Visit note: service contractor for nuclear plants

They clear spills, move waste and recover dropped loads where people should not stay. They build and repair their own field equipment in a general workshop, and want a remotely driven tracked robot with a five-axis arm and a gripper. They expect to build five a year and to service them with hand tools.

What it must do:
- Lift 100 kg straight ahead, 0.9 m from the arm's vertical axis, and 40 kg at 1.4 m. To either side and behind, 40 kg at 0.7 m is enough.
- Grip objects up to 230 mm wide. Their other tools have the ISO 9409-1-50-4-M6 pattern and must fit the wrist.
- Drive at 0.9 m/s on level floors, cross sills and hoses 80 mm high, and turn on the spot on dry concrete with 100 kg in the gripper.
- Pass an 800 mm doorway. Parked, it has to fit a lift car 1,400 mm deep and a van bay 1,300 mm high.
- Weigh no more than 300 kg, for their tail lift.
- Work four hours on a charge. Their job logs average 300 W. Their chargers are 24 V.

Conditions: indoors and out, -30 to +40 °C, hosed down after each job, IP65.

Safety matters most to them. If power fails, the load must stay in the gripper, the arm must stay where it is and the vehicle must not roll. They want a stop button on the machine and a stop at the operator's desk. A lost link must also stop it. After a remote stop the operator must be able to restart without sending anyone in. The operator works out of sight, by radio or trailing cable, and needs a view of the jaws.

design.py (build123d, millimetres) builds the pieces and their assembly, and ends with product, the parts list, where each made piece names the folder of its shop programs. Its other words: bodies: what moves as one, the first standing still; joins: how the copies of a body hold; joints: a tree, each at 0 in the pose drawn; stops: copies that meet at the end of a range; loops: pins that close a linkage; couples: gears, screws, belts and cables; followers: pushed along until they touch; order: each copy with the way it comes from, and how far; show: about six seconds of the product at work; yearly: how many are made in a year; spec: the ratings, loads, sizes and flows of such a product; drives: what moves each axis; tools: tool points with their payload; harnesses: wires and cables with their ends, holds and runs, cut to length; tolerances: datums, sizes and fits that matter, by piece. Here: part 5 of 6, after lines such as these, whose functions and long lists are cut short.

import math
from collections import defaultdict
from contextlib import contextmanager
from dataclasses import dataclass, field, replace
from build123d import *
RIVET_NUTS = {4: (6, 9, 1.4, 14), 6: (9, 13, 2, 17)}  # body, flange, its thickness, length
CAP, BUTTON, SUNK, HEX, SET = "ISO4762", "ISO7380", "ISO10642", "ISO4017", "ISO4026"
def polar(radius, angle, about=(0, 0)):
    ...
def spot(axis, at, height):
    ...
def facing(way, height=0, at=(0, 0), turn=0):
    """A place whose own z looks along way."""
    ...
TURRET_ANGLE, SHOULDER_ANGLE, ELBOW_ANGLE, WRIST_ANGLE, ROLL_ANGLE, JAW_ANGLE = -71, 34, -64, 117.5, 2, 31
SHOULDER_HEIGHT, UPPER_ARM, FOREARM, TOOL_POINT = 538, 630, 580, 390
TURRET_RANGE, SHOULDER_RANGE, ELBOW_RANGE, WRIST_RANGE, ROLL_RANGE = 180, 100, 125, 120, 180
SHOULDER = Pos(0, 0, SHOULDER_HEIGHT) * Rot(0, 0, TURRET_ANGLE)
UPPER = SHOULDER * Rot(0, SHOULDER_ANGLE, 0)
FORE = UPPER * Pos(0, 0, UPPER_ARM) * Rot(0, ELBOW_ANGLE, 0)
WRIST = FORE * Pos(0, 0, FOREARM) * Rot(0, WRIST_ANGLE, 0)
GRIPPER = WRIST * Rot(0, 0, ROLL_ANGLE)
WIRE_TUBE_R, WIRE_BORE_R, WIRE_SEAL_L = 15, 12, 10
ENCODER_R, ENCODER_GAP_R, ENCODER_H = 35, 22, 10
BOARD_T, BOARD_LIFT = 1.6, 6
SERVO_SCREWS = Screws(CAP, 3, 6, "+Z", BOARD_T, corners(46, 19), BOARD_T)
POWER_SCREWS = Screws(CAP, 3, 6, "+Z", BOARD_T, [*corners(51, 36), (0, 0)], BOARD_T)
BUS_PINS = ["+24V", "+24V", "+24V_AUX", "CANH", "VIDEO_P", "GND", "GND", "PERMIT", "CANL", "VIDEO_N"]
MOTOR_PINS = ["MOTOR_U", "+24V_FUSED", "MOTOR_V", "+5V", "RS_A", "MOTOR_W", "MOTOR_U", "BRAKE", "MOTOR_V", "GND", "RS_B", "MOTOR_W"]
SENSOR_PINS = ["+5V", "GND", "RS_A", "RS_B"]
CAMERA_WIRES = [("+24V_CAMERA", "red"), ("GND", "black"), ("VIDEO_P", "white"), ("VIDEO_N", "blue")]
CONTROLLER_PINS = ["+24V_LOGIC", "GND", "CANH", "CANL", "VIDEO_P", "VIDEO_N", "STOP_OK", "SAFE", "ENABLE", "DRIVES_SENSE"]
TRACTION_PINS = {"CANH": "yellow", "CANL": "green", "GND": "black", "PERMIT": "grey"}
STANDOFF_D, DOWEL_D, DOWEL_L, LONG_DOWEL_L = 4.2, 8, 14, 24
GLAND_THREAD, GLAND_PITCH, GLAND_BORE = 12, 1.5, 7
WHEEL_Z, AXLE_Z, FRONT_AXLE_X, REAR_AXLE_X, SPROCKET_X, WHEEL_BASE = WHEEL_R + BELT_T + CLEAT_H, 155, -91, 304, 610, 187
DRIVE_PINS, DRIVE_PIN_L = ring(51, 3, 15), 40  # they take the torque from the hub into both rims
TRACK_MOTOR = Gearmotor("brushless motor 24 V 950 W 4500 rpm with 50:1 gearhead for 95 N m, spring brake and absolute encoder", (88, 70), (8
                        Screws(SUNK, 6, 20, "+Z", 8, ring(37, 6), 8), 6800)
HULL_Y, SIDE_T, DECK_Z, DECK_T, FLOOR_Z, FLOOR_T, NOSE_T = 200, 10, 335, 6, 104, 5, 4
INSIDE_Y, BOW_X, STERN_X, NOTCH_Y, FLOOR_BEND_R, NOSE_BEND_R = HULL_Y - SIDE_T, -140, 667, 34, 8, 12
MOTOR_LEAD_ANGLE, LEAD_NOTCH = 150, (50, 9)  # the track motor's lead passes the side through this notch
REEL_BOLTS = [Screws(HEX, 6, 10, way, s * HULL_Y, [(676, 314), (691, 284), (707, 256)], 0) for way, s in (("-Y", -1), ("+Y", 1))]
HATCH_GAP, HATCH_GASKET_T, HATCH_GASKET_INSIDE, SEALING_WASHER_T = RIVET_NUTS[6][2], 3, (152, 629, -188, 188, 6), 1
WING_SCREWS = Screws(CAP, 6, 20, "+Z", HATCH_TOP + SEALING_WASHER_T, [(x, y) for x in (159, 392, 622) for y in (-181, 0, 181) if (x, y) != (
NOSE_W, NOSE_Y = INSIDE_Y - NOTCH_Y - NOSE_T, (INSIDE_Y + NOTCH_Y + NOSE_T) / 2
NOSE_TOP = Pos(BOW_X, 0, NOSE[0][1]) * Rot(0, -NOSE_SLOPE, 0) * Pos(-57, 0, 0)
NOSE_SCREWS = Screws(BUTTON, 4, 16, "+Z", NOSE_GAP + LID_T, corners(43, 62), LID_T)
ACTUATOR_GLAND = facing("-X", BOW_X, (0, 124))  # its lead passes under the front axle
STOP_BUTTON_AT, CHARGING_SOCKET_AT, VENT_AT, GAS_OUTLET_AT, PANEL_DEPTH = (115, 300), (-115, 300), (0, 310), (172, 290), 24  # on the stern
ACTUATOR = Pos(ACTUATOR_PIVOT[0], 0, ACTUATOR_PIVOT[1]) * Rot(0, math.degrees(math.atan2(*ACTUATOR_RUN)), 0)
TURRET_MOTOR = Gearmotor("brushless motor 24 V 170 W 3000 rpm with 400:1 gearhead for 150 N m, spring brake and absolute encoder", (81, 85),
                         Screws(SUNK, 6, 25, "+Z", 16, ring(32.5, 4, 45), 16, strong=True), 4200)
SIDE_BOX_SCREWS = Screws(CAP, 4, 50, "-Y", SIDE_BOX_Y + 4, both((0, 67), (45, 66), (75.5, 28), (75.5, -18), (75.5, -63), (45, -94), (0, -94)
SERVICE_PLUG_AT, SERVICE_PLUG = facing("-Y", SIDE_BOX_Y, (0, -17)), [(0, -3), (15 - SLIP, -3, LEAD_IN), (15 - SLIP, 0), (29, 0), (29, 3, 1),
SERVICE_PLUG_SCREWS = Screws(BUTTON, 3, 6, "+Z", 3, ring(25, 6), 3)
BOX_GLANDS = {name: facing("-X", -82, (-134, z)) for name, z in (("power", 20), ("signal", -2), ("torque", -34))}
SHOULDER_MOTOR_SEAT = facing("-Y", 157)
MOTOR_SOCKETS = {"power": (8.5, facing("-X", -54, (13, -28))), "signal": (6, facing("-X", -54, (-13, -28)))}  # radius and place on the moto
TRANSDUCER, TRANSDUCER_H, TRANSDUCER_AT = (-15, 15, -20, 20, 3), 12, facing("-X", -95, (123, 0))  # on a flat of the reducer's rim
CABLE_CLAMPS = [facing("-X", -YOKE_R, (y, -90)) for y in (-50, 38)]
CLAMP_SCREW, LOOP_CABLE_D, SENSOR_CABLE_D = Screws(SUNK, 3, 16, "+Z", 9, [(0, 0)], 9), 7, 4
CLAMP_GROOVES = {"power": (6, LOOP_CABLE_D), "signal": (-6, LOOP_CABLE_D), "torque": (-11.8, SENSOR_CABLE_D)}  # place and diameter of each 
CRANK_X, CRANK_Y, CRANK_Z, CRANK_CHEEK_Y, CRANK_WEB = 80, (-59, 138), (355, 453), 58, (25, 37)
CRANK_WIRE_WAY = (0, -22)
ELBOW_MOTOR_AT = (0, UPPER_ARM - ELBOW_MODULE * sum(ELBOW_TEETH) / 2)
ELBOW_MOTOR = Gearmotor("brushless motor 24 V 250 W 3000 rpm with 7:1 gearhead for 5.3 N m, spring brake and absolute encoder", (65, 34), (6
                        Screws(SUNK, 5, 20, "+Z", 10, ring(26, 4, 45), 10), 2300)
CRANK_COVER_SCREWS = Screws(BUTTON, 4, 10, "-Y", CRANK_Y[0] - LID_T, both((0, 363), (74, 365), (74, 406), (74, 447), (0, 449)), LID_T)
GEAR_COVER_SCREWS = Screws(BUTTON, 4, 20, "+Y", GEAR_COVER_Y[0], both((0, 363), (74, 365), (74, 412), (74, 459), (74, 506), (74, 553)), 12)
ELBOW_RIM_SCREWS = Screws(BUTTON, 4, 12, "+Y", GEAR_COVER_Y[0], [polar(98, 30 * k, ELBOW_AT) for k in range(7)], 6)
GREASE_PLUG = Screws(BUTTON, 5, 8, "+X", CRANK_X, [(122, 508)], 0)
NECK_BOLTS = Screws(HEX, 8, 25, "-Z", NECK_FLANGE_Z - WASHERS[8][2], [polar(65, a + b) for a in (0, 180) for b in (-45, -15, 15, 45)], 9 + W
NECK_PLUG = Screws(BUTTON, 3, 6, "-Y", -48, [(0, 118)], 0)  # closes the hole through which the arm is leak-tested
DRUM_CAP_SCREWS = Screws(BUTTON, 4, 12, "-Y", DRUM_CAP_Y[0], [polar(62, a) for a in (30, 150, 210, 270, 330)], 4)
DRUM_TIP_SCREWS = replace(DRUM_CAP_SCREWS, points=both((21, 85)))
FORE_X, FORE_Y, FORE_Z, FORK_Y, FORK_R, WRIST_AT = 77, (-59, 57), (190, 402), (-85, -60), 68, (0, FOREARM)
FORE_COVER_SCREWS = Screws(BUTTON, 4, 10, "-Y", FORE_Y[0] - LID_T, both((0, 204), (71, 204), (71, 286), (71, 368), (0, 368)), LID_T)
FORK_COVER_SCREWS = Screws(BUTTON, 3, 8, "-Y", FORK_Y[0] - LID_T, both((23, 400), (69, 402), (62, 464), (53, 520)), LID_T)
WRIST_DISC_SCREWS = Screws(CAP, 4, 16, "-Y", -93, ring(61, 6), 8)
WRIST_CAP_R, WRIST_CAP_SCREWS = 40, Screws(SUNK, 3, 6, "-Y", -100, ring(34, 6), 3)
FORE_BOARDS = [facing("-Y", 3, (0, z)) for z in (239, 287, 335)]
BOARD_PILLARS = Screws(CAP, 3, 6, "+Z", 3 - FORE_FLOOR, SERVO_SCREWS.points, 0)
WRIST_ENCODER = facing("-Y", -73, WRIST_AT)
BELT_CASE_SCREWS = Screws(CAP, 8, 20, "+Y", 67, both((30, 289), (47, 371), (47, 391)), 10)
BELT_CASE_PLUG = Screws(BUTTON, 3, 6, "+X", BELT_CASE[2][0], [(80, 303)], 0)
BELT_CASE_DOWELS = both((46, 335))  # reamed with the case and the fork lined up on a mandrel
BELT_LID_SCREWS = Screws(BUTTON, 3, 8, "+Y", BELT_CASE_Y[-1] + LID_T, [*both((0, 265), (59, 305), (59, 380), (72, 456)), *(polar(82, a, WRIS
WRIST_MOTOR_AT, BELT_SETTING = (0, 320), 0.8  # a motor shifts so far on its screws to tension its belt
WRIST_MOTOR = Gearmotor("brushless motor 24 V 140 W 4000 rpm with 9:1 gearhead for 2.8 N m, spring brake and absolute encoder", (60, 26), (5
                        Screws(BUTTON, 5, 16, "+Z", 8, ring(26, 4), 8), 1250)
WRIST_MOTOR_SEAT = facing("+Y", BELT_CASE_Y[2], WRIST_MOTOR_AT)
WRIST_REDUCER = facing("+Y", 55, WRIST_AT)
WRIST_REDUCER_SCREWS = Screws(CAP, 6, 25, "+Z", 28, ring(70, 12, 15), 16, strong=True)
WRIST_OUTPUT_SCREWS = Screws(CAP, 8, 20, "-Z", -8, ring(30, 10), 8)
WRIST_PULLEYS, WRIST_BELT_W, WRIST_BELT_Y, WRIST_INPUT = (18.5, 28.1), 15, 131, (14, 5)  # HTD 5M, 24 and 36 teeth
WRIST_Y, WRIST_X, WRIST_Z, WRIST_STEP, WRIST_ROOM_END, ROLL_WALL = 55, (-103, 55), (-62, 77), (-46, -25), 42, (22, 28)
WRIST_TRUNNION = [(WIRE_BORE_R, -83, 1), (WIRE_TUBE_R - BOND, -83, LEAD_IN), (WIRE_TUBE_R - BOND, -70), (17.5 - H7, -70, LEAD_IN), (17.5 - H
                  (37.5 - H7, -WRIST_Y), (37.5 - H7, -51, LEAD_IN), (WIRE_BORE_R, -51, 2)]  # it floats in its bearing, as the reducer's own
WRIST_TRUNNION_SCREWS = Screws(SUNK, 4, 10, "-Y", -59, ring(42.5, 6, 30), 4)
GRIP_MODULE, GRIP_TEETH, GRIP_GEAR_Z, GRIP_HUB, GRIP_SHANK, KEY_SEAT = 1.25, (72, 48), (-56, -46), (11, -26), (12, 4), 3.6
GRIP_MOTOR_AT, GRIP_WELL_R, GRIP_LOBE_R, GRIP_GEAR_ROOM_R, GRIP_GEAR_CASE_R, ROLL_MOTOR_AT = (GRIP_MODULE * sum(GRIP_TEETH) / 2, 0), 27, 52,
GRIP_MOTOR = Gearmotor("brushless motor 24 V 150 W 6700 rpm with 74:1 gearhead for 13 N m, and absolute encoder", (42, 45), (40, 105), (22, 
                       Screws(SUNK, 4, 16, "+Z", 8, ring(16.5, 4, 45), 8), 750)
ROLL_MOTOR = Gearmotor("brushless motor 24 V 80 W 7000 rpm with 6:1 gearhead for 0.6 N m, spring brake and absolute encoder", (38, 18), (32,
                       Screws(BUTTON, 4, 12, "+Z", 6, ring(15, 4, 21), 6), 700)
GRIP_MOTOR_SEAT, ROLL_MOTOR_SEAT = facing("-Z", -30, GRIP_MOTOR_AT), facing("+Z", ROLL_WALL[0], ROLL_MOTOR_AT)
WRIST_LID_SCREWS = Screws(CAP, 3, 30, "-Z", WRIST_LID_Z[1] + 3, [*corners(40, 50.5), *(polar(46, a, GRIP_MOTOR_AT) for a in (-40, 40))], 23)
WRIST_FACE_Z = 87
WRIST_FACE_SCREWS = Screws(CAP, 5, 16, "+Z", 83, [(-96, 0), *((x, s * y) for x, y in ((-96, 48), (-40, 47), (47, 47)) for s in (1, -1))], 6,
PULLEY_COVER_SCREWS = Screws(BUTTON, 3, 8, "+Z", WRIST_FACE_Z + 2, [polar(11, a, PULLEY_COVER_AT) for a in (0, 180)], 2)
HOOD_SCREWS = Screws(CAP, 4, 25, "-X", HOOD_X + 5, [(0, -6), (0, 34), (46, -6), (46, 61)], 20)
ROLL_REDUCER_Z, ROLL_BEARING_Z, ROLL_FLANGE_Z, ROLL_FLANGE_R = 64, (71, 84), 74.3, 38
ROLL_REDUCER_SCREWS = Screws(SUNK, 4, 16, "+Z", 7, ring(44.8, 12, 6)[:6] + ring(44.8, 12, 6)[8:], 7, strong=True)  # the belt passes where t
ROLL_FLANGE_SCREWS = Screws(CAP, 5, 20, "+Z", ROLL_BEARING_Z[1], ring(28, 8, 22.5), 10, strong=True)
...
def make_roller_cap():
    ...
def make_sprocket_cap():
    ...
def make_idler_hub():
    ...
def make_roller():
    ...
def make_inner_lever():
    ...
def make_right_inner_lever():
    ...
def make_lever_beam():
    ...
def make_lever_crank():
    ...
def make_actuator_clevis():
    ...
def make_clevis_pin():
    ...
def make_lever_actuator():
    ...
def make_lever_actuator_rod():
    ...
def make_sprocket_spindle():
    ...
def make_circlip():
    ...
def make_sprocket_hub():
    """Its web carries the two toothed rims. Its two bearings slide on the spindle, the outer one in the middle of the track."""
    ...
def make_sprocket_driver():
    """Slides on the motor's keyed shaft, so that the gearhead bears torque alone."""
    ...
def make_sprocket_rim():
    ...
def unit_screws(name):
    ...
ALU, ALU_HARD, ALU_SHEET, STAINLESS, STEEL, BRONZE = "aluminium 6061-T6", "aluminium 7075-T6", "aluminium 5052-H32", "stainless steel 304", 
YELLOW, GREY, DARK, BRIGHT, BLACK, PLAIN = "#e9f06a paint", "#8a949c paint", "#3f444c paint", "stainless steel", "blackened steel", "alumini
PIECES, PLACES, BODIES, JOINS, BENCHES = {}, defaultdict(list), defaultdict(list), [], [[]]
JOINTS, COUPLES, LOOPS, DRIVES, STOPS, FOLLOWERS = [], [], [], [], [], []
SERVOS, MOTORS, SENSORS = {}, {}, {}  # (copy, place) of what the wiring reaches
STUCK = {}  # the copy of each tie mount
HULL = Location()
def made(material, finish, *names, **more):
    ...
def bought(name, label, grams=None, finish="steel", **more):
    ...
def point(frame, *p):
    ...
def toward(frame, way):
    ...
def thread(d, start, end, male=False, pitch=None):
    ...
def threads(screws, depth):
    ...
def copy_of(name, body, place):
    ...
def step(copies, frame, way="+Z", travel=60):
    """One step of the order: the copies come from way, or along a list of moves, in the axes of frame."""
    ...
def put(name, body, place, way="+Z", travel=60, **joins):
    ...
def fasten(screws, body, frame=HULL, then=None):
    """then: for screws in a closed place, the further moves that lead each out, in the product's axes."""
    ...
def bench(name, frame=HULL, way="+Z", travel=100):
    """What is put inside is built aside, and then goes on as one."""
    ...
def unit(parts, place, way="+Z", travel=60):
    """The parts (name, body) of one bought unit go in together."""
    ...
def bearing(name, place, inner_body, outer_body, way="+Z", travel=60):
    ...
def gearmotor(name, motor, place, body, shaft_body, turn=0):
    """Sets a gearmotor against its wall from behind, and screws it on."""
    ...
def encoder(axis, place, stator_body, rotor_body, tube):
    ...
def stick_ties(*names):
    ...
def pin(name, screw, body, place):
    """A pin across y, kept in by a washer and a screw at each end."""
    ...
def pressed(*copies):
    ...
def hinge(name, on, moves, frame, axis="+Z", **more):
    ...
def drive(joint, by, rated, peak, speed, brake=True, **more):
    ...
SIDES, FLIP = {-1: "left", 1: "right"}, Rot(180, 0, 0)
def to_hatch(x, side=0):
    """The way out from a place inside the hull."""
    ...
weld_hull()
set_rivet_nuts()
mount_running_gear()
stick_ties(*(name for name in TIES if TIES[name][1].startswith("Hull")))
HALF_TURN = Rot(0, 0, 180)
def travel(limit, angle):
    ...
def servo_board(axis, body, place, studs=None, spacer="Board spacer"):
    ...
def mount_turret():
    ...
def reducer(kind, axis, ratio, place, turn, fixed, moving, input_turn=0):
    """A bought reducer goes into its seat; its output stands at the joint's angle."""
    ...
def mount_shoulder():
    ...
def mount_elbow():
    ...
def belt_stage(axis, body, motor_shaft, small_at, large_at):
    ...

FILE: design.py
def mount_forearm():
    """The wrist is screwed to its reducer in the belt case, and both slide into the fork."""
    with bench("forearm box", FORE, travel=60):
        box = put("Forearm box", "forearm", FORE)
        pressed(bearing("Wrist bearing", FORE * facing("-Y", FORK_Y[1], WRIST_AT), "wrist", "forearm", "-Z")[1], box)
    for s in (1, -1):
        bolts = replace(NECK_BOLTS, points=[p for p in NECK_BOLTS.points if s * p[0] > 0])
        step([copy_of("Washer M8", "forearm", FORE * Pos(*p, bolts.seat)) for p in bolts.points], FORE, [(0, 0, -5), (100 * s, 0, 0)])
        fasten(bolts, "forearm", FORE, [tuple(toward(FORE, (100 * s, 0, 0)))])
    with bench("wrist", FORE, "+Y", 150):
        case = put("Belt case", "forearm", FORE)
        gearing = reducer("Wrist reducer", "wrist", 160, FORE * WRIST_REDUCER, WRIST_ANGLE, "forearm", "wrist")
        fasten(WRIST_REDUCER_SCREWS, "forearm", FORE * WRIST_REDUCER)
        motor = gearmotor("Wrist motor", WRIST_MOTOR, FORE * WRIST_MOTOR_SEAT, "forearm", "wrist motor")
        housing = put("Wrist housing", "wrist", WRIST, "-Y")
        fasten(WRIST_OUTPUT_SCREWS, "wrist", WRIST * facing("+Y", WRIST_Y))
        trunnion = put("Wrist trunnion", "wrist", WRIST, "-Y")
        fasten(WRIST_TRUNNION_SCREWS, "wrist", WRIST)
    for at in BELT_CASE_DOWELS:
        put("Long dowel", "forearm", FORE * facing("-Y", FORE_Y[1] + LONG_DOWEL_L / 2, at), travel=150, press=[case, box])
    fasten(BELT_CASE_SCREWS, "forearm", FORE)
    small_at, large_at = (FORE * facing("+Y", WRIST_BELT_Y, at) for at in (WRIST_MOTOR_AT, WRIST_AT))
    belt_stage("wrist", "forearm", motor[1], small_at, large_at)
    put("Wrist pulley", "wrist input", large_at, glue=gearing[2])
    encoder("wrist", FORE * WRIST_ENCODER, "forearm", "wrist", trunnion)
    put("Trunnion grommet", "wrist", WRIST * facing("-Y", WRIST_TRUNNION[0][1]), press=trunnion)
    for axis, board in zip(("wrist", "roll", "grip"), FORE_BOARDS):
        servo_board(axis, "forearm", FORE * board, BOARD_PILLARS, "Board pillar")
    hinge("wrist", "forearm", "wrist", WRIST, "+Y", range=travel(WRIST_RANGE, WRIST_ANGLE))
    drive("wrist", motor, 430, 840, 11)
    return housing


def mount_jaw(name, frame, nut_z):
    """One parallelogram with its finger, and the link that pulls it; returns where its four pins go."""
    inner = frame * Pos(INNER_PIVOT[0], 0, INNER_PIVOT[1]) * Rot(0, JAW_ANGLE, 0)
    outer = frame * Pos(INNER_PIVOT[0] + PIVOT_GAP, 0, INNER_PIVOT[1]) * Rot(0, JAW_ANGLE, 0)
    finger = inner * Pos(0, 0, LINK_L) * Rot(0, -JAW_ANGLE, 0)
    crank_pin, nut_pin = inner * Pos(spot("Y", CRANK_PIN, 0)), frame * Pos(NUT_PIN_X, 0, nut_z)
    pull = crank_pin * Rot(0, -JAW_ANGLE - math.degrees(math.asin(PULL_OFFSET / PULL_L)), 0)
    put("Pull link", name + " pull link", pull, "-Z")
    pin("Pull pin", PULL_PIN_SCREW, "grip nut", nut_pin)
    put("Inner link", name + " inner link", inner, [(22, 0, 0), (0, 90, 0)])
    pin("Pull pin", PULL_PIN_SCREW, name + " inner link", crank_pin)
    swing = [-2 * JAW_ANGLE, 0]
    hinge(name + " inner link", "gripper", name + " inner link", inner, "+Y", range=swing)
    hinge(name + " outer link", "gripper", name + " outer link", outer, "+Y", range=swing)
    hinge(name + " finger", name + " inner link", name + " finger", finger, "-Y", range=swing)
    hinge(name + " pull link", "grip nut", name + " pull link", nut_pin, "+Y", range=[-27, 3])
    LOOPS.append({"between": [name + " finger", name + " outer link"], "at": point(outer, 0, 0, LINK_L), "axis": toward(frame, "+Y")})
    LOOPS.append({"between": [name + " pull link", name + " inner link"], "at": point(crank_pin, 0, 0, 0), "axis": toward(frame, "+Y")})
    return name, inner, outer, finger

def mount_gripper(housing):
    face, reducer_seat, gear_turn = WRIST * Pos(0, 0, WRIST_FACE_Z), WRIST * Pos(0, 0, ROLL_REDUCER_Z), 180 / GRIP_TEETH[1]
    nut_z = INNER_PIVOT[1] + CRANK_L * math.sin(math.radians(CRANK_ANGLE)) + math.sqrt(PULL_L ** 2 - PULL_OFFSET ** 2)
    for name, (bore, place) in WRIST_BUSHES.items():
        bought(name, f"flanged cable bush for a {WRIST_WIRE_D} mm hole and a {bore} mm cable, EPDM", 1.5, "black rubber", material="rubber EPDM")
        step([copy_of(name, "wrist", WRIST * place)], WRIST, [(12, 0, 0), (0, 0, -100)])
        pressed(name + "-1", housing)
    grip_motor = gearmotor("Grip motor", GRIP_MOTOR, WRIST * GRIP_MOTOR_SEAT, "wrist", "grip motor", gear_turn)
    roll_motor = gearmotor("Roll motor", ROLL_MOTOR, WRIST * ROLL_MOTOR_SEAT, "wrist", "roll motor")
    put("Roll motor can", "wrist", WRIST * Pos(*ROLL_MOTOR_AT), "-Z", 140, glue=housing)
    small_at, large_at = (WRIST * Pos(*at, ROLL_BELT_Z) for at in (ROLL_MOTOR_AT, (0, 0)))
    belt_stage("roll", "wrist", roll_motor[1], small_at, large_at)
    gearing = reducer("Roll reducer", "roll", 100, reducer_seat, ROLL_ANGLE, "wrist", "gripper")
    fasten(ROLL_REDUCER_SCREWS, "wrist", reducer_seat)
    put("Roll pulley", "roll input", large_at, "-Z", 120, glue=gearing[2])  # through the open back into the slack belt, which the motor then tensions
    with bench("roll flange", face):
        flange = put("Roll flange", "gripper", GRIPPER)
        pressed(bearing("Roll bearing", WRIST * Pos(0, 0, ROLL_BEARING_Z[0]), "gripper", "wrist", "-Z")[0], flange)
    fasten(ROLL_FLANGE_SCREWS, "gripper", GRIPPER)
    plate = put("Wrist face", "wrist", WRIST)
    fasten(WRIST_FACE_SCREWS, "wrist", WRIST)
    put("Pulley cover", "wrist", WRIST)
    fasten(PULLEY_COVER_SCREWS, "wrist", WRIST)
    put("Face grommet", "wrist", face * Pos(*SLIP_RING_WIRE_WAY), press=plate)  # filled with silicone once the wires are in
    JOINS.append([unit([("Slip ring stator", "wrist"), ("Slip ring rotor", "gripper")], face)[1], flange, "glue"])
    fasten(SLIP_RING_SCREWS, "wrist", face)
    put("Flange pin", "gripper", GRIPPER * Pos(*PALM_PIN_AT, PALM[2] + 6 - PALM_PIN[1]), press=flange)
    palm = put("Gripper palm", "gripper", GRIPPER)
    fasten(PALM_SCREWS, "gripper", GRIPPER)
    put("Screw seal", "gripper", GRIPPER, press=palm)
    rear, outer = bearing("Thrust bearing", GRIPPER * Pos(0, 0, PALM[3] - THRUST_W), "grip screw", "gripper")
    pressed(outer, palm)
    put("Collar seal", "gripper", GRIPPER, press=palm)
    screw = put("Grip screw", "grip screw", WRIST, travel=200, press=rear)
    put("Key", "grip screw", WRIST, [(6, 0, 0), (0, 0, -50)], glue=screw)
    wheel = put("Grip gear", "grip screw", WRIST, "-Z", 50, glue=screw)
    small = put("Grip pinion", "grip motor", WRIST * GRIP_MOTOR_SEAT * Rot(0, 0, gear_turn), travel=30, glue=grip_motor[1])
    nut = put("Grip nut", "grip nut", GRIPPER * Pos(0, 0, nut_z))
    jaws = [mount_jaw(name, frame, nut_z) for name, frame in (("lower", GRIPPER), ("upper", GRIPPER * HALF_TURN))]
    put("Thrust collar", "grip screw", WRIST)
    fasten(COLLAR_SCREW, "grip screw", WRIST)
    put("Sealing disc", "grip screw", WRIST)
    inner, outer = bearing("Thrust bearing", GRIPPER * Pos(0, 0, NOSE_BLOCK[2]), "grip screw", "gripper")
    pressed(inner, screw)
    block = put("Nose block", "gripper", GRIPPER, press=outer)
    put("Nose plug", "gripper", GRIPPER * Pos(0, 0, NOSE_BLOCK[3]), press=block)
    with bench("camera plate", GRIPPER, [(0, -5, 0), (0, 0, 200)]):
        put("Gripper plate", "gripper", GRIPPER)
        step([copy_of("Camera", "gripper", GRIPPER), copy_of("Camera lens", "gripper", GRIPPER * Pos(0, CAMERA_Y, CAMERA_Z[1] - 4))], GRIPPER, "-Y")
        fasten(CAMERA_SCREWS, "gripper", GRIPPER)
        put("Camera socket", "gripper", GRIPPER * CAMERA_SOCKET)
        fasten(SOCKET_SCREWS, "gripper", GRIPPER * CAMERA_SOCKET)
    for at in STAY_SCREWS.points:
        put("Gripper stay", "gripper", GRIPPER * facing("+Y", 0, at), travel=20)
    put("Gripper plate", "gripper", GRIPPER * HALF_TURN, [(0, -5, 0), (0, 0, 200)])
    for frame in (GRIPPER, GRIPPER * HALF_TURN):
        for screws in (*PLATE_SCREWS, STAY_SCREWS, NOSE_BLOCK_SCREWS):
            fasten(screws, "gripper", frame)
        put("Dowel", "gripper", frame * facing("-Y", DOWEL_L - PALM_Y - PLATE_T, NOSE_DOWEL_AT), travel=20, press=block)  # with retaining compound
    for name, inner, outer, finger in jaws:
        pin("Link pin", PIN_SCREW, "gripper", inner)
        put("Outer link", name + " outer link", outer)
        pin("Link pin", PIN_SCREW, "gripper", outer)
        with bench(name + " finger", finger):
            put("Finger", name + " finger", finger)
            put("Jaw pad", name + " finger", finger, "-X")
            fasten(PAD_SCREWS, name + " finger", finger)
        for x in (0, PIVOT_GAP):
            pin("Link pin", PIN_SCREW, name + " finger", finger * Pos(x, 0, 0))
    hinge("roll", "wrist", "gripper", WRIST * Pos(0, 0, sum(ROLL_BEARING_Z) / 2), range=travel(ROLL_RANGE, ROLL_ANGLE))
    hinge("grip screw", "wrist", "grip screw", WRIST * Pos(0, 0, WRIST_Z[0] - 3))
    hinge("grip motor", "wrist", "grip motor", WRIST * Pos(*GRIP_MOTOR_AT, GRIP_MOTOR_SEAT.position.Z))
    JOINTS.append({"name": "grip", "type": "slide", "on": "gripper", "moves": "grip nut", "at": point(GRIPPER, 0, 0, nut_z), "axis": toward(GRIPPER, "+Z"),
                   "range": [-GRIP_STROKE, 0]})
    COUPLES.append({"follows": "grip motor", "drive": "grip screw", "ratio": -GRIP_TEETH[0] / GRIP_TEETH[1], "between": [small, wheel]})
    COUPLES.append({"follows": "grip screw", "drive": "grip", "ratio": -360 / SCREW_PITCH, "between": [screw, nut]})
    drive("roll", roll_motor, 80, 160, 28)
    drive("grip", grip_motor, 11000, 13000, 2, False, **{"with": "roll"})  # the screw locks itself, and is turned along when the gripper rolls


mount_turret()
mount_shoulder()
mount_elbow()
mount_gripper(mount_forearm())


made(ALU_SHEET, PLAIN, "Front tray", "Rear tray", "Battery strap")
made(ALU_SHEET, YELLOW, "Hatch")
made(ALU, YELLOW, "Deck box")
bought("Battery", "sealed lead-acid battery 12 V 60 Ah with central degassing, a hose port at each end", 19500, "dark grey plastic", threads=threads(TERMINAL_BOLTS, 12))
bought("Standoff", f"STANDOFF M3x{STANDOFF_L}")
bought("Wing screw", "wing screw DIN 316 M6x20, stainless", 11, BRIGHT, threads=[thread(6, [0, 0, 0], [0, 0, -WING_SCREWS.length], True)])
bought("Sealing washer", "bonded seal M6, 6.7 x 11 x 1, stainless with NBR lip", 0.4, BRIGHT)
for nut_d, (*_, nut_length) in RIVET_NUTS.items():
    bought(f"Rivet nut M{nut_d}", f"closed-end rivet nut M{nut_d}, stainless, sealed under its flange", nut_d ** 2 / 6, BRIGHT,
           threads=[thread(nut_d, [0, 0, 0], [0, 0, 1.5 - nut_length])])
bought("Vent", "membrane vent M12x1.5, IP67", 3, "black plastic", threads=[thread(GLAND_THREAD, [0, 0, 0], [0, 0, -6], True, GLAND_PITCH)])
bought("Gas outlet", "hose fitting M12x1.5 with sintered flame arrester", 14, BRIGHT, threads=[thread(GLAND_THREAD, [0, 0, 0], [0, 0, -6], True, GLAND_PITCH)])
bought("Tray grommet", "flanged cable bush for a 22 mm hole, EPDM", 2, "black rubber", material="rubber EPDM")
bought("Lamp", "LED 5", finish="#7dffb0 plastic")
bought("Toggle switch", "sealed toggle switch 28 V 5 A, M6 bush", 6, BRIGHT, threads=[thread(6, [0, 0, -4], [0, 0, 5], True, 0.75)])
bought("Switch nut", "ISO4035 M6x0.75", finish=BRIGHT)
bought("Start button", "sealed push button 24 V 2 A, M12", 8, "black plastic", threads=[thread(GLAND_THREAD, [0, 0, 0], [0, 0, -10], True, GLAND_PITCH)])
bought("Service socket", "panel socket M12 4-pin with cap", 14, "black plastic", threads=[thread(GLAND_THREAD, [0, 0, 0], [0, 0, -10], True, GLAND_PITCH)])
bought("Stop button", "emergency stop button 22 mm, normally closed, 24 V 6 A, IP65", 60, "red plastic", threads=[thread(22, [0, 0, 0], [0, 0, -PANEL_DEPTH], True, 1.5)])
bought("Charging socket", "charging socket 22 mm, 2-pole 24 V 15 A with cap, IP65", 45, "black plastic", threads=[thread(22, [0, 0, 0], [0, 0, -PANEL_DEPTH], True, 1.5)])
bought("Panel nut", "panel ring nut M22x1.5", 6, "black plastic", threads=[thread(22, [0, 0, 0], [0, 0, 5], False, 1.5)])


def tray_unit(name):
    place, label, grams = TRAY_UNITS[name][3:]
    bought(name, label, grams, "black paint")
    put(name, "hull", place)
    fasten(unit_screws(name), "hull", place)


def standoffs(sheet, screws):
    copies = [copy_of("Standoff", "hull", p * Pos(0, 0, -BOARD_T - STANDOFF_L)) for p in screws.places]
    step(copies, HULL, "-Z", 12)
    JOINS.extend([copy, sheet, "press"] for copy in copies)


def cover(name, body, frame, *screw_sets, way=None, travel=60):
    put(name, body, frame, way or screw_sets[0].way, travel)
    for screws in screw_sets:
        fasten(screws, body, frame)


def fit_out_hull():
    with bench("front tray", HULL, [(0, 0, 5), (60, 0, 0), (0, 0, 130)]):
        sheet = put("Front tray", "hull", HULL)
        for axis, place in HULL_SERVOS.items():
            standoffs(sheet, SERVO_SCREWS.at(place))
            servo_board(axis, "hull", place)
        tray_unit("Controller")
    fasten(FRONT_TRAY_SCREWS, "hull")
    with bench("rear tray", HULL, [(0, 0, 5), (-70, 0, 0), (0, 0, 130)]):
        sheet = put("Rear tray", "hull", HULL)
        standoffs(sheet, POWER_SCREWS.at(POWER_BOARD_AT))
        for side in SIDES:
            put("Tray grommet", "hull", Pos(MOTOR_LEAD_HOLE[0], side * MOTOR_LEAD_HOLE[1], TRAY_Z), press=sheet)
        cover("Power board", "hull", POWER_BOARD_AT, POWER_SCREWS)
        for name in ("Traction amplifier", "Contactor", "Main fuse"):
            tray_unit(name)
    fasten(REAR_TRAY_SCREWS, "hull")
    for name, at in (("Stop button", STOP_BUTTON_AT), ("Charging socket", CHARGING_SOCKET_AT)):
        put(name, "hull", facing("+X", STERN_X, at))
        step([copy_of("Panel nut", "hull", facing("-X", STERN_X - FLOOR_T, at))], HULL, to_hatch(STERN_X))
    put("Vent", "hull", facing("+X", STERN_X, VENT_AT))  # lets the hull breathe
    put("Gas outlet", "hull", facing("+X", STERN_X, GAS_OUTLET_AT))  # the batteries' gas is piped here, and never enters the hull
    for side in SIDES:
        cover("Battery", "hull", Pos(BATTERY_X, side * BATTERY_Y, BATTERY_Z), TERMINAL_BOLTS, travel=250)
    cover("Battery strap", "hull", HULL, STRAP_SCREWS)


def close_up():
    """Every machined joint and cover that faces the weather is laid on flange sealant; thread lock seals the screws that go through a wall."""
    for bolts in REEL_BOLTS:  # they plug the holes that take a cable reel
        fasten(bolts, "hull")
    put("Hatch gasket", "hull", HULL, glue="Deck-1")
    with bench("hatch", HULL, [(0, 0, 30), (600, 0, 0)]):
        box = put("Deck box", "hull", DECK_BOX_AT)
        for at in LAMPS:
            put("Lamp", "hull", DECK_BOX_AT * at, "-Z", glue=box)
        put("Toggle switch", "hull", DECK_BOX_AT * TOGGLE_AT, "-Z", 22)
        put("Switch nut", "hull", DECK_BOX_AT * TOGGLE_AT)
        for name, at in (("Start button", START_AT), ("Gland", TETHER_GLAND), *(("Service socket", at) for at in BOX_SOCKETS)):
            put(name, "hull", DECK_BOX_AT * at)
        put("Hatch", "hull", HULL, "-Z")
        fasten(DECK_BOX_SCREWS, "hull", DECK_BOX_AT)
    step([copy_of("Sealing washer", "hull", p * Pos(0, 0, -SEALING_WASHER_T)) for p in WING_SCREWS.places], HULL, [(0, 0, 55), (600, 0, 0)])
    step([copy_of("Wing screw", "hull", p) for p in WING_SCREWS.places], HULL, [(0, 0, 55), (600, 0, 0)])
    for k, side in enumerate(SIDES, 1):
        put("Nose gasket", "hull", Pos(0, side * NOSE_Y, 0) * NOSE_TOP, glue=f"Nose skin-{k}")
        cover("Nose lid", "hull", Pos(0, side * NOSE_Y, 0) * NOSE_TOP, NOSE_SCREWS)
    for at in CABLE_CLAMPS:
        cover("Cable clamp", "turret", SHOULDER * at, CLAMP_SCREW)
    with bench("side box", SHOULDER, "-Y"):
        put("Side box", "turret", SHOULDER)
        for name, at in BOX_GLANDS.items():
            put("Sensor gland" if name == "torque" else "Gland", "turret", SHOULDER * at, travel=20)
    fasten(SIDE_BOX_SCREWS, "turret", SHOULDER)
    cover("Service plug", "turret", SHOULDER * SERVICE_PLUG_AT, SERVICE_PLUG_SCREWS)
    cover("Crank cover", "upper arm", UPPER, CRANK_COVER_SCREWS, GREASE_PLUG)
    cover("Gear cover", "upper arm", UPPER, GEAR_COVER_SCREWS, ELBOW_RIM_SCREWS)
    cover("Drum cap", "forearm", FORE, DRUM_CAP_SCREWS, DRUM_TIP_SCREWS, NECK_PLUG)
    cover("Belt lid", "forearm", FORE, BELT_LID_SCREWS, BELT_CASE_PLUG)
    cover("Forearm cover", "forearm", FORE, FORE_COVER_SCREWS)
    cover("Fork cover", "forearm", FORE, FORK_COVER_SCREWS)
    cover("Wrist disc", "forearm", FORE * Pos(0, 0, FOREARM), WRIST_DISC_SCREWS)
    cover("Wrist cap", "forearm", FORE * Pos(0, 0, FOREARM), WRIST_CAP_SCREWS)
    with bench("wrist lid", WRIST, "-Z"):  # the screw's tail floats in this bearing
        lid = put("Wrist lid", "wrist", WRIST)
        pressed(bearing("Tail bearing", WRIST * facing("-Z", WRIST_Z[0] - 0.5), "grip screw", "wrist", "-Z")[1], lid)
    fasten(WRIST_LID_SCREWS, "wrist", WRIST)
    cover("Wrist hood", "wrist", WRIST, HOOD_SCREWS)


fit_out_hull()
stick_ties("cheek", "crank", "gear plate", "neck", "fork")
close_up()


# ======== Wiring ========

bought("Tie mount", "self-adhesive cable tie mount 19 x 19", 0.8, "white plastic", material="PA6")
HARNESSES, POWER = [], "Power board-1"
PAIR_D, THIN_PAIR_D, PAIRS = 3, 2.2, [{"CANH": "yellow", "CANL": "green"}, {"VIDEO_P": "white", "VIDEO_N": "blue"}]
COLOURS = {"MOTOR_U": "red", "MOTOR_V": "white", "MOTOR_W": "blue", "+24V": "red", "+24V_FUSED": "orange", "BRAKE": "violet", "+5V": "brown", "GND": "black", "RS_A": "yellow", "RS_B": "green",
           "+24V_LOGIC": "red", "STOP_OK": "orange", "SAFE": "brown", "ENABLE": "violet", "DRIVES_SENSE": "grey", "+24V_AUX": "orange", "PERMIT": "grey"}


def harness(name, after, ends, holds, runs, **conductors):
    HARNESSES.append({"name": name, "after": after, "ends": ends, "holds": holds, "runs": runs, **conductors})


def plug(board, reference, **more):
    return {"board": SERVOS[board][0] if board in SERVOS else board, "ref": reference, "keyed": "a label", **more}


def threaded(board, reference):
    """A plug whose housing goes on after its wires are drawn through."""
    return plug(board, reference, fitted_in_place=True)


def end(copy, by, frame, at, out, row=None, **more):
    return {"on": copy, "by": by, "at": point(frame, *at), "out": toward(frame, out), **({"row": toward(frame, row)} if row else {}), **more}


def terminal(name, x, y, row="+X", by="screw", **more):
    """A terminal on top of a unit on the trays."""
    return end(name + "-1", by, TRAY_UNITS[name][3], (x, y, TRAY_UNITS[name][2]), "+Z", row, **more)


def tie(name, bundle, aside=0, **more):
    place = TIES[name][2] * TIES[name][3]
    return {"tie": STUCK[name], "at": point(place, 0, aside, TIE_MOUNT_H + bundle / 2), "along": toward(place, "+X"), **more}


def along_wall(name, bundle):
    return {where: tie(f"{name} {where}", bundle) for where in WALL_TIE_X}


def tied(*run):
    return {"via": list(run), "cover": "ties"}


def gland(place):
    copy = next(f"{name}-{k}" for name in ("Gland", "Sensor gland") for k, at in enumerate(PLACES[name], 1) if (at.position - place.position).length < 1)
    return {"by": copy, "at": point(place, 0, 0, 7), "along": toward(place, "+Z")}


def via(frame, *points):
    return [point(frame, *p) for p in points]


def pairs(pins):
    """CAN and video run in screened twisted pairs; each screen's drain wire is crimped in with GND at the feeding end."""
    return [{"kind": "2x0.14 screened twisted pair robot cable", "d": PAIR_D, "from": "a", "to": "b",
             "cores": [[net, str(pins.index(net) + 1), str(pins.index(net) + 1), colour, 0.05] for net, colour in pair.items()]} for pair in PAIRS]


def bus(amps, rail="+24V"):
    sizes = {"+24V": (16, amps / 2), "GND": (16, amps / 2), "+24V_AUX": (24, 0.5), "PERMIT": (24, 0.1)}
    wires = [[rail if net == "+24V" else net, f"a.{pin}", f"b.{pin}", f"AWG{sizes[net][0]} silicone {COLOURS[net]}", sizes[net][1]] for pin, net in enumerate(BUS_PINS, 1) if net in sizes]
    return {"wires": wires, "cables": pairs(BUS_PINS)}


def screened(wires):
    """The encoder's or the camera's two signal wires, as a screened twisted pair beside the rest."""
    pair = [wire for wire in wires if wire[0].startswith(("RS_", "VIDEO_"))]
    return {"wires": [wire for wire in wires if wire not in pair],
            "cables": [{"kind": "2x0.08 screened twisted pair robot cable", "d": THIN_PAIR_D, "from": "a", "to": "b", "cores": cores(pair)}]}


def motor_wires(gauge, amps, brake=True):
    pins = [(pin, net) for pin, net in enumerate(MOTOR_PINS, 1) if brake or net not in ("+24V_FUSED", "BRAKE")]
    return [[net, f"a.{pin}", f"b.{k}", f"AWG{gauge if 'MOTOR' in net else 26} silicone {COLOURS[net]}", amps / 2 if "MOTOR" in net else 0.5] for k, (pin, net) in enumerate(pins, 1)]


def angle_lead(axis, after, angle, *way, **holds):
    """From a servo board to the lead at the rim of its joint's encoder."""
    stator, place = SENSORS[axis]
    harness(f"{axis.capitalize()} angle", after, {"a": threaded(axis, "J4"), "b": end(stator, "lead", place * Rot(0, 0, angle), (ENCODER_R, 0, 6), "+X", "+Y")}, holds,
            [{"via": ["a", *way, "b"], "cover": "twisted"}], wires=[[net, f"a.{pin}", f"b.{pin}", f"AWG26 silicone {COLOURS[net]}", 0.1] for pin, net in enumerate(SENSOR_PINS, 1)])


def wire_supply():
    after, red, black = "Battery strap-1", "AWG12 silicone red", "AWG12 silicone black"

    def pole(side, k, out):
        return end(f"Battery-{1 + (side > 0)}", "ring M6", Pos(BATTERY_X, side * BATTERY_Y, BATTERY_Z), (*TERMINALS[k], TERMINAL_BOLTS.seat - TERMINAL_BOLTS.grip), out, "+Z")

    def heavy(name, net, start, finish, size, amps, *way):
        harness(name, after, {"a": start, "b": finish}, {}, [["a", *way, "b"]], wires=[[net, "a.1", "b.1", f"{size} mm2 silicone {'black' if net == 'GND' else 'red'}", amps]])

    heavy("Battery link", "MID", pole(-1, 1, "-X"), pole(1, 0, "-X"), 35, 84, 165, [415, 0, 308])
    heavy("Battery plus", "PLUS", pole(1, 1, "+X"), terminal("Main fuse", -24, 0), 35, 84, 96)
    heavy("Battery minus", "GND", pole(-1, 0, "+X"), terminal("Traction amplifier", 6, -34), 35, 84, 185, [540, -112, 312])
    heavy("Traction fuse", "TRACTION_FUSED", terminal("Main fuse", 24, 12), terminal("Contactor", 24, 10), 25, 65, 100)
    heavy("Traction supply", "TRACTION", terminal("Contactor", 24, -12), terminal("Traction amplifier", 18, 30), 25, 65, 101)
    harness("Board supply", after, {"board": plug(POWER, "J1"), "fuse": terminal("Main fuse", 6, 8), "minus": terminal("Traction amplifier", 6, -16)}, {},
            [["board", 315, [560, 20, 324], "fuse"], ["board", 110, "minus"]], wires=[["BAT", "fuse.1", "board.2", red, 19], ["GND", "minus.1", "board.1", black, 19]])
    harness("Contactor lead", after, {"a": plug(POWER, "J2", keyed="two red wires"), "b": terminal("Contactor", -2, 0, pitch=14)}, {}, [["a", 230, [584, 0, 312], "b"]],
            wires=[["BAT", "a.1", "b.1", red, 19], ["DRIVES", "a.2", "b.2", red, 19]])
    harness("Coil lead", after, {"a": plug(POWER, "J3"), "b": terminal("Contactor", -27, 0, "+Y", pitch=6)}, {}, [["a", 295, [528, -110, 274], [534, 40, 282], "b"]],
            wires=[["PERMIT", "a.1", "b.1", "AWG24 silicone grey", 0.3], ["GND", "a.2", "b.2", "AWG24 silicone black", 0.3]])
    harness("Traction CAN", after, {"a": plug(POWER, "J5"), "b": terminal("Traction amplifier", 42, -30, "+Y", "JST XH 4")}, {}, [{"via": ["a", 100, "b"], "cover": "twisted"}],
            wires=[[net, f"a.{pin}", f"b.{pin}", f"AWG24 silicone {colour}", 0.05] for pin, (net, colour) in enumerate(TRACTION_PINS.items(), 1)])
    harness("Stop lead", after, {"a": plug(POWER, "J9"), "b": end("Stop button-1", "screw", facing("+X", STERN_X, STOP_BUTTON_AT), (0, 0, -PANEL_DEPTH), "-Z", "+X", pitch=8)}, {},
            [["a", 320, [650, -110, 290], [630, 20, 318], "b"]], wires=[["+24V_LOGIC", "a.1", "b.1", "AWG22 silicone red", 0.5], ["STOP_OK", "a.2", "b.2", "AWG22 silicone orange", 0.5]])
    harness("Charging lead", after, {"a": plug(POWER, "J10"), "b": end("Charging socket-1", "solder", facing("+X", STERN_X, CHARGING_SOCKET_AT), (0, 0, -PANEL_DEPTH), "-Z", "+X", pitch=8)}, {},
            [["a", 125, "b"]], wires=[["GND", "a.1", "b.1", "AWG16 silicone black", 8], ["CHARGE", "a.2", "b.2", "AWG16 silicone red", 8]])

    def port(side, x):
        return end(f"Battery-{1 + (side > 0)}", "fitting", Pos(BATTERY_X, side * BATTERY_Y, BATTERY_Z), (x * BATTERY[0] / 2, *GAS_PORT), (x, 0, 0))

    outlet = end("Gas outlet-1", "fitting", facing("+X", STERN_X, GAS_OUTLET_AT), (0, 0, -6), "-Z")
    for name, start, finish, *way in (("Gas link", port(-1, -1), port(1, -1), 220), ("Gas hose", port(1, 1), outlet, 210, [540, 120, 278], [590, 174, 286])):
        harness(name, after, {"a": start, "b": finish}, {}, [["a", *way, "b"]], cables=[{"kind": "PU hose 6x4", "d": 6, "from": "a", "to": "b"}])

def wire_hull():
    after = "Panel nut-2"
    nets = ["MOTOR_U", "MOTOR_V", "MOTOR_W", "+24V_FUSED", "BRAKE", *SENSOR_PINS]
    for k, side in enumerate(SIDES, 1):
        lead = end(f"Track motor-{k}", "lead", Pos(SPROCKET_X, side * MOTOR_LEAD_HOLE[1], AXLE_Z) * Rot(0, 180 - MOTOR_LEAD_ANGLE, 0), (-TRACK_MOTOR.overall[0] / 2, 0, 0), "-X", "+Y")
        rows = [(-18, side * 22 + y) for y in (-11, 0, 11)] + [(-28, side * 22 + y) for y in range(-10, 11, 4)]
        clamps = {str(pin): point(TRAY_UNITS["Traction amplifier"][3], *at, TRAY_UNITS["Traction amplifier"][2]) for pin, at in enumerate(rows, 1)}
        harness(f"Track motor {SIDES[side]}", after, {"a": terminal("Traction amplifier", -22, side * 22, "+Y", pins=clamps), "b": lead}, {},
                [{"via": ["a", 185, [556, side * 44, 292], [MOTOR_LEAD_HOLE[0], side * MOTOR_LEAD_HOLE[1], TRAY_Z], "b"], "cover": "braid"}],
                wires=[[net, f"a.{pin}", f"b.{pin}", f"{'10 mm2' if 'MOTOR' in net else 'AWG24'} silicone {COLOURS[net]}", 38 if "MOTOR" in net else 0.5] for pin, net in enumerate(nets, 1)])
    harness("Controller lead", after, {"a": plug(POWER, "J8", keyed="a grey braid"), "b": terminal("Controller", -22, 0, "+Y", "JST XH 10")}, along_wall("control", 8),
            [{"via": ["a", 105, "rear", 114, "middle", 138, "front", 235, "b"], "cover": "grey braid"}],
            wires=[[net, f"a.{pin}", f"b.{pin}", f"AWG24 silicone {COLOURS[net]}", 0.7] for pin, net in enumerate(CONTROLLER_PINS, 1) if net in COLOURS], cables=pairs(CONTROLLER_PINS))
    harness("Hull bus", after, {"a": plug(POWER, "J6"), "b": plug("levers", "J1")}, along_wall("hull", 8), [tied("a", 140, "rear", 114, "middle", 138, "front", 120, "b")], **bus(8, "+24V_HULL>+24V"))
    harness("Turret bus", after, {"a": plug("levers", "J2"), "b": plug("turret", "J1")}, {}, [tied("a", 260, [152, -70, 292], [152, 20, 292], "b")], **bus(8))
    harness("Turret motor lead", after, {"a": plug("turret", "J3"), "b": end("Turret motor-1", "lead", MOTORS["Turret motor"][1], (0, TURRET_MOTOR.overall[0] / 2, -110), "+Y", "+X")}, {},
            [{"via": ["a", 225, [154, 140, 270], [132, 128, 232], "b"], "cover": "braid"}], **screened(motor_wires(20, 7)))
    angle_lead("turret", after, -105, 215, [150, 110, 256], [135, 106, 243], "case", 55, case=tie("gear case", 3))
    harness("Actuator lead", after, {"a": threaded("levers", "J3"), "b": end("Lever actuator-1", "lead", ACTUATOR, (-16, 0, 60), "-X", "+Y")},
            {"floor": tie("bow", LOOP_CABLE_D), "gland": gland(ACTUATOR_GLAND)}, [["a", 350, [150, -84, 272], [132, -100, 230], "floor", 200, "gland", 270, "b"]],
            cables=[{"kind": "10x0.34 screened robot cable", "d": LOOP_CABLE_D, "from": "a", "to": "b", "cores": cores(motor_wires(22, 6, brake=False))}])


def cores(wires):
    return [[net, a.split(".")[1], b.split(".")[1], kind.split()[-1], amps] for net, a, b, kind, amps in wires]


def wire_shoulder():
    after = STUCK["fork"]
    harness("Arm bus", "Panel nut-2", {"a": plug(POWER, "J7"), "b": threaded("shoulder", "J1")},
            {**along_wall("arm", 8), "floor": tie("floor", 8), "saddle": tie("saddle", 8, after=STUCK["saddle"])},
            [tied("a", 110, "rear", 114, "middle", 138, "front", 395, [225, -180, 255], [180, -180, 230], [60, -150, 150], "floor"),
             ["floor", 375, [0, 0, 200], [0, 0, 390], "saddle", 175, *via(SHOULDER, (-56, -6, -96), (-56, -24, -80), (-56, -100, -80)), "b"]],
            **bus(15, "+24V_ARM>+24V"))
    angle_lead("shoulder", after, -25, 100, *via(SHOULDER, (26, -122, -50)))

    def outside(name):
        """The gland in the side box and the two clamps that hold a cable on its way behind the shoulder."""
        y, d = CLAMP_GROOVES[name]
        clamps = {f"{name} clamp {n}": {"by": f"Cable clamp-{n}", "at": point(SHOULDER * at, 0, y, d / 2), "along": toward(SHOULDER, "+Y")} for n, at in enumerate(CABLE_CLAMPS, 1)}
        return {f"{name} box": {**gland(SHOULDER * BOX_GLANDS[name]), "after": "@side box"}, **clamps}

    ends, cables = {"a": threaded("shoulder", "J3")}, []
    for name, by, kind in (("power", "M17 6", "6x0.75 grey cable"), ("signal", "M12 8", "3x2x0.34 screened twisted pair grey cable")):
        ends[name] = end("Shoulder motor-1", by, SHOULDER * SHOULDER_MOTOR_SEAT * MOTOR_SOCKETS[name][1], (0, 0, 0), "+Z", "+X", fitted_in_place=True)
        used = cores(wire for wire in motor_wires(18, 12) if ("MOTOR" in wire[0]) == (name == "power"))
        cables.append({"kind": kind, "d": LOOP_CABLE_D, "from": "a", "to": name, "cores": [[net, pin, str(k), *rest] for k, (net, pin, _, *rest) in enumerate(used, 1)]})
    runs = [["a", 205, *via(SHOULDER, (20, -138, 10)), "power box", 295, *via(SHOULDER, (-175, -130, 5), (-108, -108, -90)), "power clamp 1", 88, "power clamp 2",
             335, *via(SHOULDER, (-90, 100, -97), (-122, 165, -98), (-180, 192, -35)), "power"],
            ["a", 170, *via(SHOULDER, (5, -142, -22)), "signal box", 215, *via(SHOULDER, (-148, -130, -20), (-104, -102, -76)), "signal clamp 1", 88, "signal clamp 2",
             285, *via(SHOULDER, (-89.5, 100, -85), (-112, 165, -85), (-155, 192, -45)), "signal"]]
    harness("Shoulder motor lead", "Cable clamp-2", ends, {**outside("power"), **outside("signal")}, runs, cables=cables)
    harness("Shoulder torque", "Cable clamp-2", {"a": threaded("shoulder", "J8"), "b": end("Torque transducer-1", "M8 4", SHOULDER * TRANSDUCER_AT, (0, 0, TRANSDUCER_H), "+Z", "+X")}, outside("torque"),
            [["a", 125, *via(SHOULDER, (-15, -140, -55)), "torque box", 170, *via(SHOULDER, (-130, -130, -52), (-104, -110, -74), (-88, -80, -78)), "torque clamp 1", 88, "torque clamp 2",
              245, *via(SHOULDER, (-88, 95, -79), (-118, 140, -80), (-168, 135, -38)), "b"]],
            cables=[{"kind": "2x2x0.14 screened twisted pair violet cable", "d": SENSOR_CABLE_D, "from": "a", "to": "b",
                     "cores": [[net, str(pin), str(pin), COLOURS[net], 0.1] for pin, net in enumerate(SENSOR_PINS, 1)]}])
    seals = {name: {"by": f"Wire seal-{k}", "at": point(at, 0, 0, WIRE_SEAL_L / 2), "along": toward(at, "+Z")} for k, (name, at) in enumerate(zip(("top", "trunnion"), PLACES["Wire seal"]), 1)}
    harness("Upper arm bus", after, {"a": threaded("shoulder", "J2"), "b": threaded("elbow", "J1")}, {"cheek": tie("cheek", 8), "crank": tie("crank", 8), **seals},
            [["a", 70, "cheek", 160, *via(SHOULDER, (-30, -125, 14), (0, -105, 0)), "trunnion"],
             {"via": ["trunnion", 415, *via(UPPER, (-10, -20, 25), (0, 0, 75), (0, 0, 130), (*CRANK_WIRE_WAY, 335)), "top"], "cover": "shrink"},  # potted with silicone in both seals
             ["top", 48, "crank", 56, "b"]], **bus(12))


def wire_elbow():
    after, window = STUCK["fork"], (CRANK_WEB[0] + CRANK_WEB[1]) / 2
    lead = end("Elbow motor-1", "lead", UPPER, (0, 78, ELBOW_MOTOR_AT[1] - ELBOW_MOTOR.gearhead[0] / 2), "-Z", "+X")
    harness("Elbow motor lead", after, {"a": threaded("elbow", "J3"), "b": lead}, {}, [["a", 160, *via(UPPER, (56, window, 420)), "b"]], **screened(motor_wires(20, 10)))
    angle_lead("elbow", after, -60, 170, *via(UPPER, (20, -14, 384), (54, window, 393)), "web", 195, *via(UPPER, (10, 125, 405), (0, 150, 445)), "plate", 95,
               web=tie("web", 3, 6, after=STUCK["web"]), plate=tie("gear plate", 3, 6))
    harness("Forearm bus", after, {"a": threaded("elbow", "J2"), "b": threaded("wrist", "J1")}, {"web": tie("web", 8, after=STUCK["web"]), "plate": tie("gear plate", 8), "neck": tie("neck", 8)},
            [tied("a", 235, *via(UPPER, (20, -42, 404), (59, window, 403)), "web", 185, *via(UPPER, (22, 125, 410), (12, 150, 450)), "plate"),
             ["plate", 548, *via(UPPER, (4, 168, 600), (0, 150, UPPER_ARM)), *via(FORE, (0, 8, 0), (0, -18, 60), (-22, 15, 205)), "neck", 48, "b"]], **bus(8))


def wire_wrist():
    after = STUCK["fork"]
    for source, axis in (("wrist", "roll"), ("roll", "grip")):
        harness(f"{axis.capitalize()} bus", after, {"a": plug(source, "J2"), "b": plug(axis, "J1")}, {}, [["a", 70, "b"]], **bus(5))
    lead = end("Wrist motor-1", "lead", FORE * Pos(0, 25, WRIST_MOTOR_AT[1]) * Rot(0, 45, 0), (WRIST_MOTOR.overall[0] / 2, 0, 0), "+X", "+Y")
    harness("Wrist motor lead", after, {"a": threaded("wrist", "J3"), "b": lead}, {}, [["a", 120, *via(FORE, (57, -10, 270), (52, 22, 284)), "b"]], **screened(motor_wires(22, 6)))
    angle_lead("wrist", after, -105, 305, *via(FORE, (-8, -42, 280), (-9, -36, 375), (-10, -55, 392), (-10, -74, 420)), "fork", 70, fork=tie("fork", 3, 7))
    wires, socket = [[net, f"a.{pin}", f"b.{pin}", f"AWG26 silicone {colour}", 0.15] for pin, (net, colour) in enumerate(CAMERA_WIRES, 1)], GRIPPER * CAMERA_SOCKET

    def into_wrist(name, board, unit_name, at, out, holds, run, conductors):
        harness(name, "Slip ring stator-1", {"a": board, "b": end(unit_name + "-1", "lead", WRIST, at, out, "+Y", pitch=1.1)}, holds,
                [tied("a", *run[:run.index("fork") + 1]), [*run[run.index("fork"):], "b"]], **screened(conductors))

    def bushed(name):
        place = WRIST * WRIST_BUSHES[name][1]
        return {"by": name + "-1", "at": point(place, 0, 0, 0), "along": toward(place, "+Z")}

    def trunnion(x, z):
        return via(FORE, (x, -88, 548), (x, -75, FOREARM + z), (x, -50, FOREARM + z))

    into_wrist("Roll motor lead", threaded("roll", "J3"), "Roll motor", (ROLL_MOTOR_AT[0] + ROLL_MOTOR.overall[0] / 2, ROLL_MOTOR_AT[1], ROLL_WIRE_Z), "+X",
               {"fork": tie("fork", 5, 2.8), "wrist": bushed("Roll lead grommet")},
               [245, *via(FORE, (10, -40, 350), (-3, -55, 392)), "fork", 200, *trunnion(-4, -2), *via(WRIST, (-14, -30, -3)), "wrist", 15], motor_wires(24, 3.5))
    into_wrist("Grip motor lead", threaded("grip", "J3"), "Grip motor", (GRIP_MOTOR_AT[0] - GRIP_MOTOR.gearhead[0] / 2, 0, WRIST_WIRE_Z), "-X", {"fork": tie("fork", 5, -2.6)},
               [200, *via(FORE, (18, -34, 372), (4, -55, 392)), "fork", 215, *trunnion(3, -4), *via(WRIST, (22, -25, 5), (40, 0, WRIST_WIRE_Z))], motor_wires(24, 6, brake=False))
    into_wrist("Camera feed", threaded("grip", "J7"), "Slip ring stator", (-SLIP_RING[2], 0, WRIST_FACE_Z + 8.5), "-X", {"fork": tie("fork", 3, -6.6), "wrist": bushed("Camera feed grommet")},
               [205, *via(FORE, (0, -38, 370), (10, -55, 392)), "fork", 225, *trunnion(4, 4), *via(WRIST, (-15, -18, 10)), "wrist",
                138, *via(WRIST, (*SLIP_RING_WIRE_WAY, 35), (*SLIP_RING_WIRE_WAY, 85))], wires)
    harness("Slip ring lead", after, {"a": end("Slip ring rotor-1", "lead", GRIPPER, (*polar(40, -60), WRIST_FACE_Z + SLIP_RING_H), "+Z", "+X"),
                                      "b": end("Camera socket-1", "solder", socket, (10, 2, 16), "+X", "+Z")}, {}, [{"via": ["a", 26, "b"], "cover": "sleeve"}], wires=wires)
    harness("Camera lead", after, {"a": end("Camera socket-1", "mould", socket, (0, 10, 14), "+Y", "+X"), "b": end("Camera-1", "lead", GRIPPER, (0, CAMERA_Y, CAMERA_Z[0]), "-Z", "+X")}, {},
            [["a", 55, "b"]], cables=[{"kind": "4x0.25 screened black cable", "d": 6, "from": "a", "to": "b", "cores": cores(wires)}])


def wire_deck_box():
    """Loom and tether are plugged in while the hatch is still held open."""
    parts = {"main": ("Toggle switch-1", TOGGLE_AT, -14), "start": ("Start button-1", START_AT, -10), "on": ("Lamp-1", LAMPS[0], -4), "drives": ("Lamp-2", LAMPS[1], -4),
             "pendant": ("Service socket-1", BOX_SOCKETS[0], -10), "sensor": ("Service socket-2", BOX_SOCKETS[1], -10)}
    ends = {name: end(copy, "solder", DECK_BOX_AT * at, (0, 0, back), "-Z", "+X", pitch=2.5, after="Service socket-2") for name, (copy, at, back) in parts.items()}
    links = [("LOGIC_FUSED", "board.1", "main.1", "red"), ("+24V_LOGIC", "board.2", "main.2", "orange"), ("START", "board.3", "start.1", "brown"), ("GND", "board.4", "start.2", "black"),
             ("LAMP_ON", "board.5", "on.2", "white"), ("LAMP_DRIVES", "board.6", "drives.2", "blue"), ("CANH", "board.7", "pendant.1", "yellow"), ("CANL", "board.8", "pendant.2", "green"),
             ("CANH", "pendant.1", "sensor.1", "yellow"), ("CANL", "pendant.2", "sensor.2", "green"), ("GND", "start.2", "on.1", "black"), ("GND", "on.1", "pendant.3", "black"),
             ("GND", "pendant.3", "sensor.3", "black"), ("GND", "sensor.3", "drives.1", "black")]
    harness("Deck box loom", "@hatch", {"board": plug(POWER, "J11", keyed="a black braid", after="Hatch-1"), **ends}, {"branch": {"at": point(DECK_BOX_AT, -12, 4, -4), "along": [0, 0, 1]}},
            [{"via": ["board", 400, [570, -135, 312], [505, -60, 322], [499, 90, 318], "branch"], "cover": "braid"},
             ["branch", 41, "main"], ["branch", 50, "start"], ["branch", 33, "on"], ["branch", 55, "drives"], ["branch", 34, "pendant"], ["branch", 55, "sensor"]],
            wires=[[net, a, b, f"AWG24 silicone {colour}", 1.8 if "LOGIC" in net else 0.05] for net, a, b, colour in links])
    harness("Tether", "@hatch", {"a": terminal("Controller", 20, 0, "+X", "RJ45", fitted_in_place=True, after="Hatch-1"), "b": {"by": "open", "at": [1163, 149, 4], "out": [-1, 0, 0]}},
            {"gland": gland(DECK_BOX_AT * TETHER_GLAND)}, [["a", 450, [260, 50, 322], [470, 112, 322], "gland", 730, [726, 122, 316], [977, 119, 80], "b"]],
            cables=[{"kind": "Cat5e 2x2x0.34 screened green cable", "d": LOOP_CABLE_D, "from": "a", "to": "b",
                     "cores": [[net, pin, pin, colour, 0.05] for net, pin, colour in (("TX+", "1", "yellow"), ("TX-", "2", "orange"), ("RX+", "3", "white"), ("RX-", "6", "blue"))]}])


for lay in (wire_supply, wire_hull, wire_shoulder, wire_elbow, wire_wrist, wire_deck_box):
    lay()


def placed(name, piece):
    return [place * piece for place in PLACES[name]]


if __name__ == "__main__":
    assembly = Compound(children=[
        *placed("Hull floor", make_hull_floor()),  # Hull floor
        *placed("Bulkhead", make_bulkhead()),  # Bulkhead
        *placed("Battery chock", make_battery_chock()),  # Battery chock
        *placed("Hull side", make_hull_side()),  # Hull side
        *placed("Axle boss", make_axle_boss()),  # Axle boss
        *placed("Drive seat", make_drive_seat()),  # Drive seat
        *placed("Bearer", make_bearer()),  # Bearer
        *placed("Nose skin", make_nose_skin()),  # Nose skin
        *placed("Nose wall", make_nose_wall()),  # Nose wall
        *placed("Bogie lug", make_bogie_lug()),  # Bogie lug
        *placed("Turret beam", make_turret_beam()),  # Turret beam
        *placed("Turret rib", make_turret_rib()),  # Turret rib
        *placed("Deck", make_deck()),  # Deck
        *placed("Turret seat", make_turret_seat()),  # Turret seat
        *placed("Rivet nut M6", make_rivet_nut(6)),  # Rivet nut M6
        *placed("Rivet nut M4", make_rivet_nut(4)),  # Rivet nut M4
        *placed("Front axle", make_front_axle()),  # Front axle
        *placed("Rear stub axle", make_rear_stub_axle()),  # Rear stub axle
        *placed("Right rear stub axle", make_right_rear_stub_axle()),  # Right rear stub axle
        *placed("Countersunk screw M8x20, thread lock", make_screw(SUNK, 8, 20)),  # Countersunk screw M8x20, thread lock
        *placed("Sprocket spindle", make_sprocket_spindle()),  # Sprocket spindle
        *placed("Countersunk screw M8x25 10.9, thread lock", make_screw(SUNK, 8, 25)),  # Countersunk screw M8x25 10.9, thread lock
        *placed("Track motor", make_gearmotor(TRACK_MOTOR)),  # Track motor
        *placed("Track motor shaft", make_gearmotor_shaft(TRACK_MOTOR)),  # Track motor shaft
        *placed("Countersunk screw M6x20, thread lock", make_screw(SUNK, 6, 20)),  # Countersunk screw M6x20, thread lock
        *placed("Sprocket hub", make_sprocket_hub()),  # Sprocket hub
        *placed("Drive pin", make_round(sleeve(0, DOWEL_D / 2, 0, DRIVE_PIN_L, 0.8))),  # Drive pin
        *placed("Sprocket bearing inner", make_bearing_ring("Sprocket bearing", outer=False)),  # Sprocket bearing inner
        *placed("Sprocket bearing outer", make_bearing_ring("Sprocket bearing", outer=True)),  # Sprocket bearing outer
        *placed("Sprocket rim", make_sprocket_rim()),  # Sprocket rim
        *placed("Button screw M5x45, thread lock", make_screw(BUTTON, 5, 45)),  # Button screw M5x45, thread lock
        *placed("Circlip", make_circlip()),  # Circlip
        *placed("Sprocket driver", make_sprocket_driver()),  # Sprocket driver
        *placed("Cap screw M6x20 12.9, thread lock", make_screw(CAP, 6, 20)),  # Cap screw M6x20 12.9, thread lock
        *placed("Button screw M8x16, thread lock", make_screw(BUTTON, 8, 16)),  # Button screw M8x16, thread lock
        *placed("Sprocket cap", make_sprocket_cap()),  # Sprocket cap
        *placed("Inner lever", make_inner_lever()),  # Inner lever
        *placed("Right inner lever", make_right_inner_lever()),  # Right inner lever
        *placed("Inner lever bush", make_inner_lever_bush()),  # Inner lever bush
        *placed("Lever bush", make_lever_bush()),  # Lever bush
        *placed("Lever spacer", make_lever_spacer()),  # Lever spacer
        *placed("Roller", make_roller()),  # Roller
        *placed("Roller axle", make_roller_axle()),  # Roller axle
        *placed("Roller bearing inner", make_bearing_ring("Roller bearing", outer=False)),  # Roller bearing inner
        *placed("Roller bearing outer", make_bearing_ring("Roller bearing", outer=True)),  # Roller bearing outer
        *placed("Roller cap", make_roller_cap()),  # Roller cap
        *placed("Countersunk screw M4x12, thread lock", make_screw(SUNK, 4, 12)),  # Countersunk screw M4x12, thread lock
        *placed("Lever beam", make_lever_beam()),  # Lever beam
        *placed("Lever crank", make_lever_crank()),  # Lever crank
        *placed("Cap screw M8x45 12.9, thread lock", make_screw(CAP, 8, 45)),  # Cap screw M8x45 12.9, thread lock
        *placed("Dowel", make_round(sleeve(0, DOWEL_D / 2, 0, DOWEL_L, 0.8))),  # Dowel
        *placed("Hexagon bolt M10x25 10.9, thread lock", make_screw(HEX, 10, 25)),  # Hexagon bolt M10x25 10.9, thread lock
        *placed("Lever actuator", make_lever_actuator()),  # Lever actuator
        *placed("Lever actuator rod", make_lever_actuator_rod()),  # Lever actuator rod
        *placed("Actuator clevis", make_actuator_clevis()),  # Actuator clevis
        *placed("Clevis pin", make_clevis_pin()),  # Clevis pin
        *placed("Pin washer M6", make_washer(6)),  # Pin washer M6
        *placed("Button screw M6x12, thread lock", make_screw(BUTTON, 6, 12)),  # Button screw M6x12, thread lock
        *placed("Cap screw M6x14, thread lock", make_screw(CAP, 6, 14)),  # Cap screw M6x14, thread lock
        *placed("Gland", make_gland()),  # Gland
        *placed("Sensor gland", make_gland(SENSOR_CABLE_D)),  # Sensor gland
        *placed("Washer M8", make_washer(8)),  # Washer M8
        *placed("Idler hub", make_idler_hub()),  # Idler hub
        *placed("Idler axle", make_idler_axle()),  # Idler axle
        *placed("Idler bearing inner", make_bearing_ring("Idler bearing", outer=False)),  # Idler bearing inner
        *placed("Idler bearing outer", make_bearing_ring("Idler bearing", outer=True)),  # Idler bearing outer
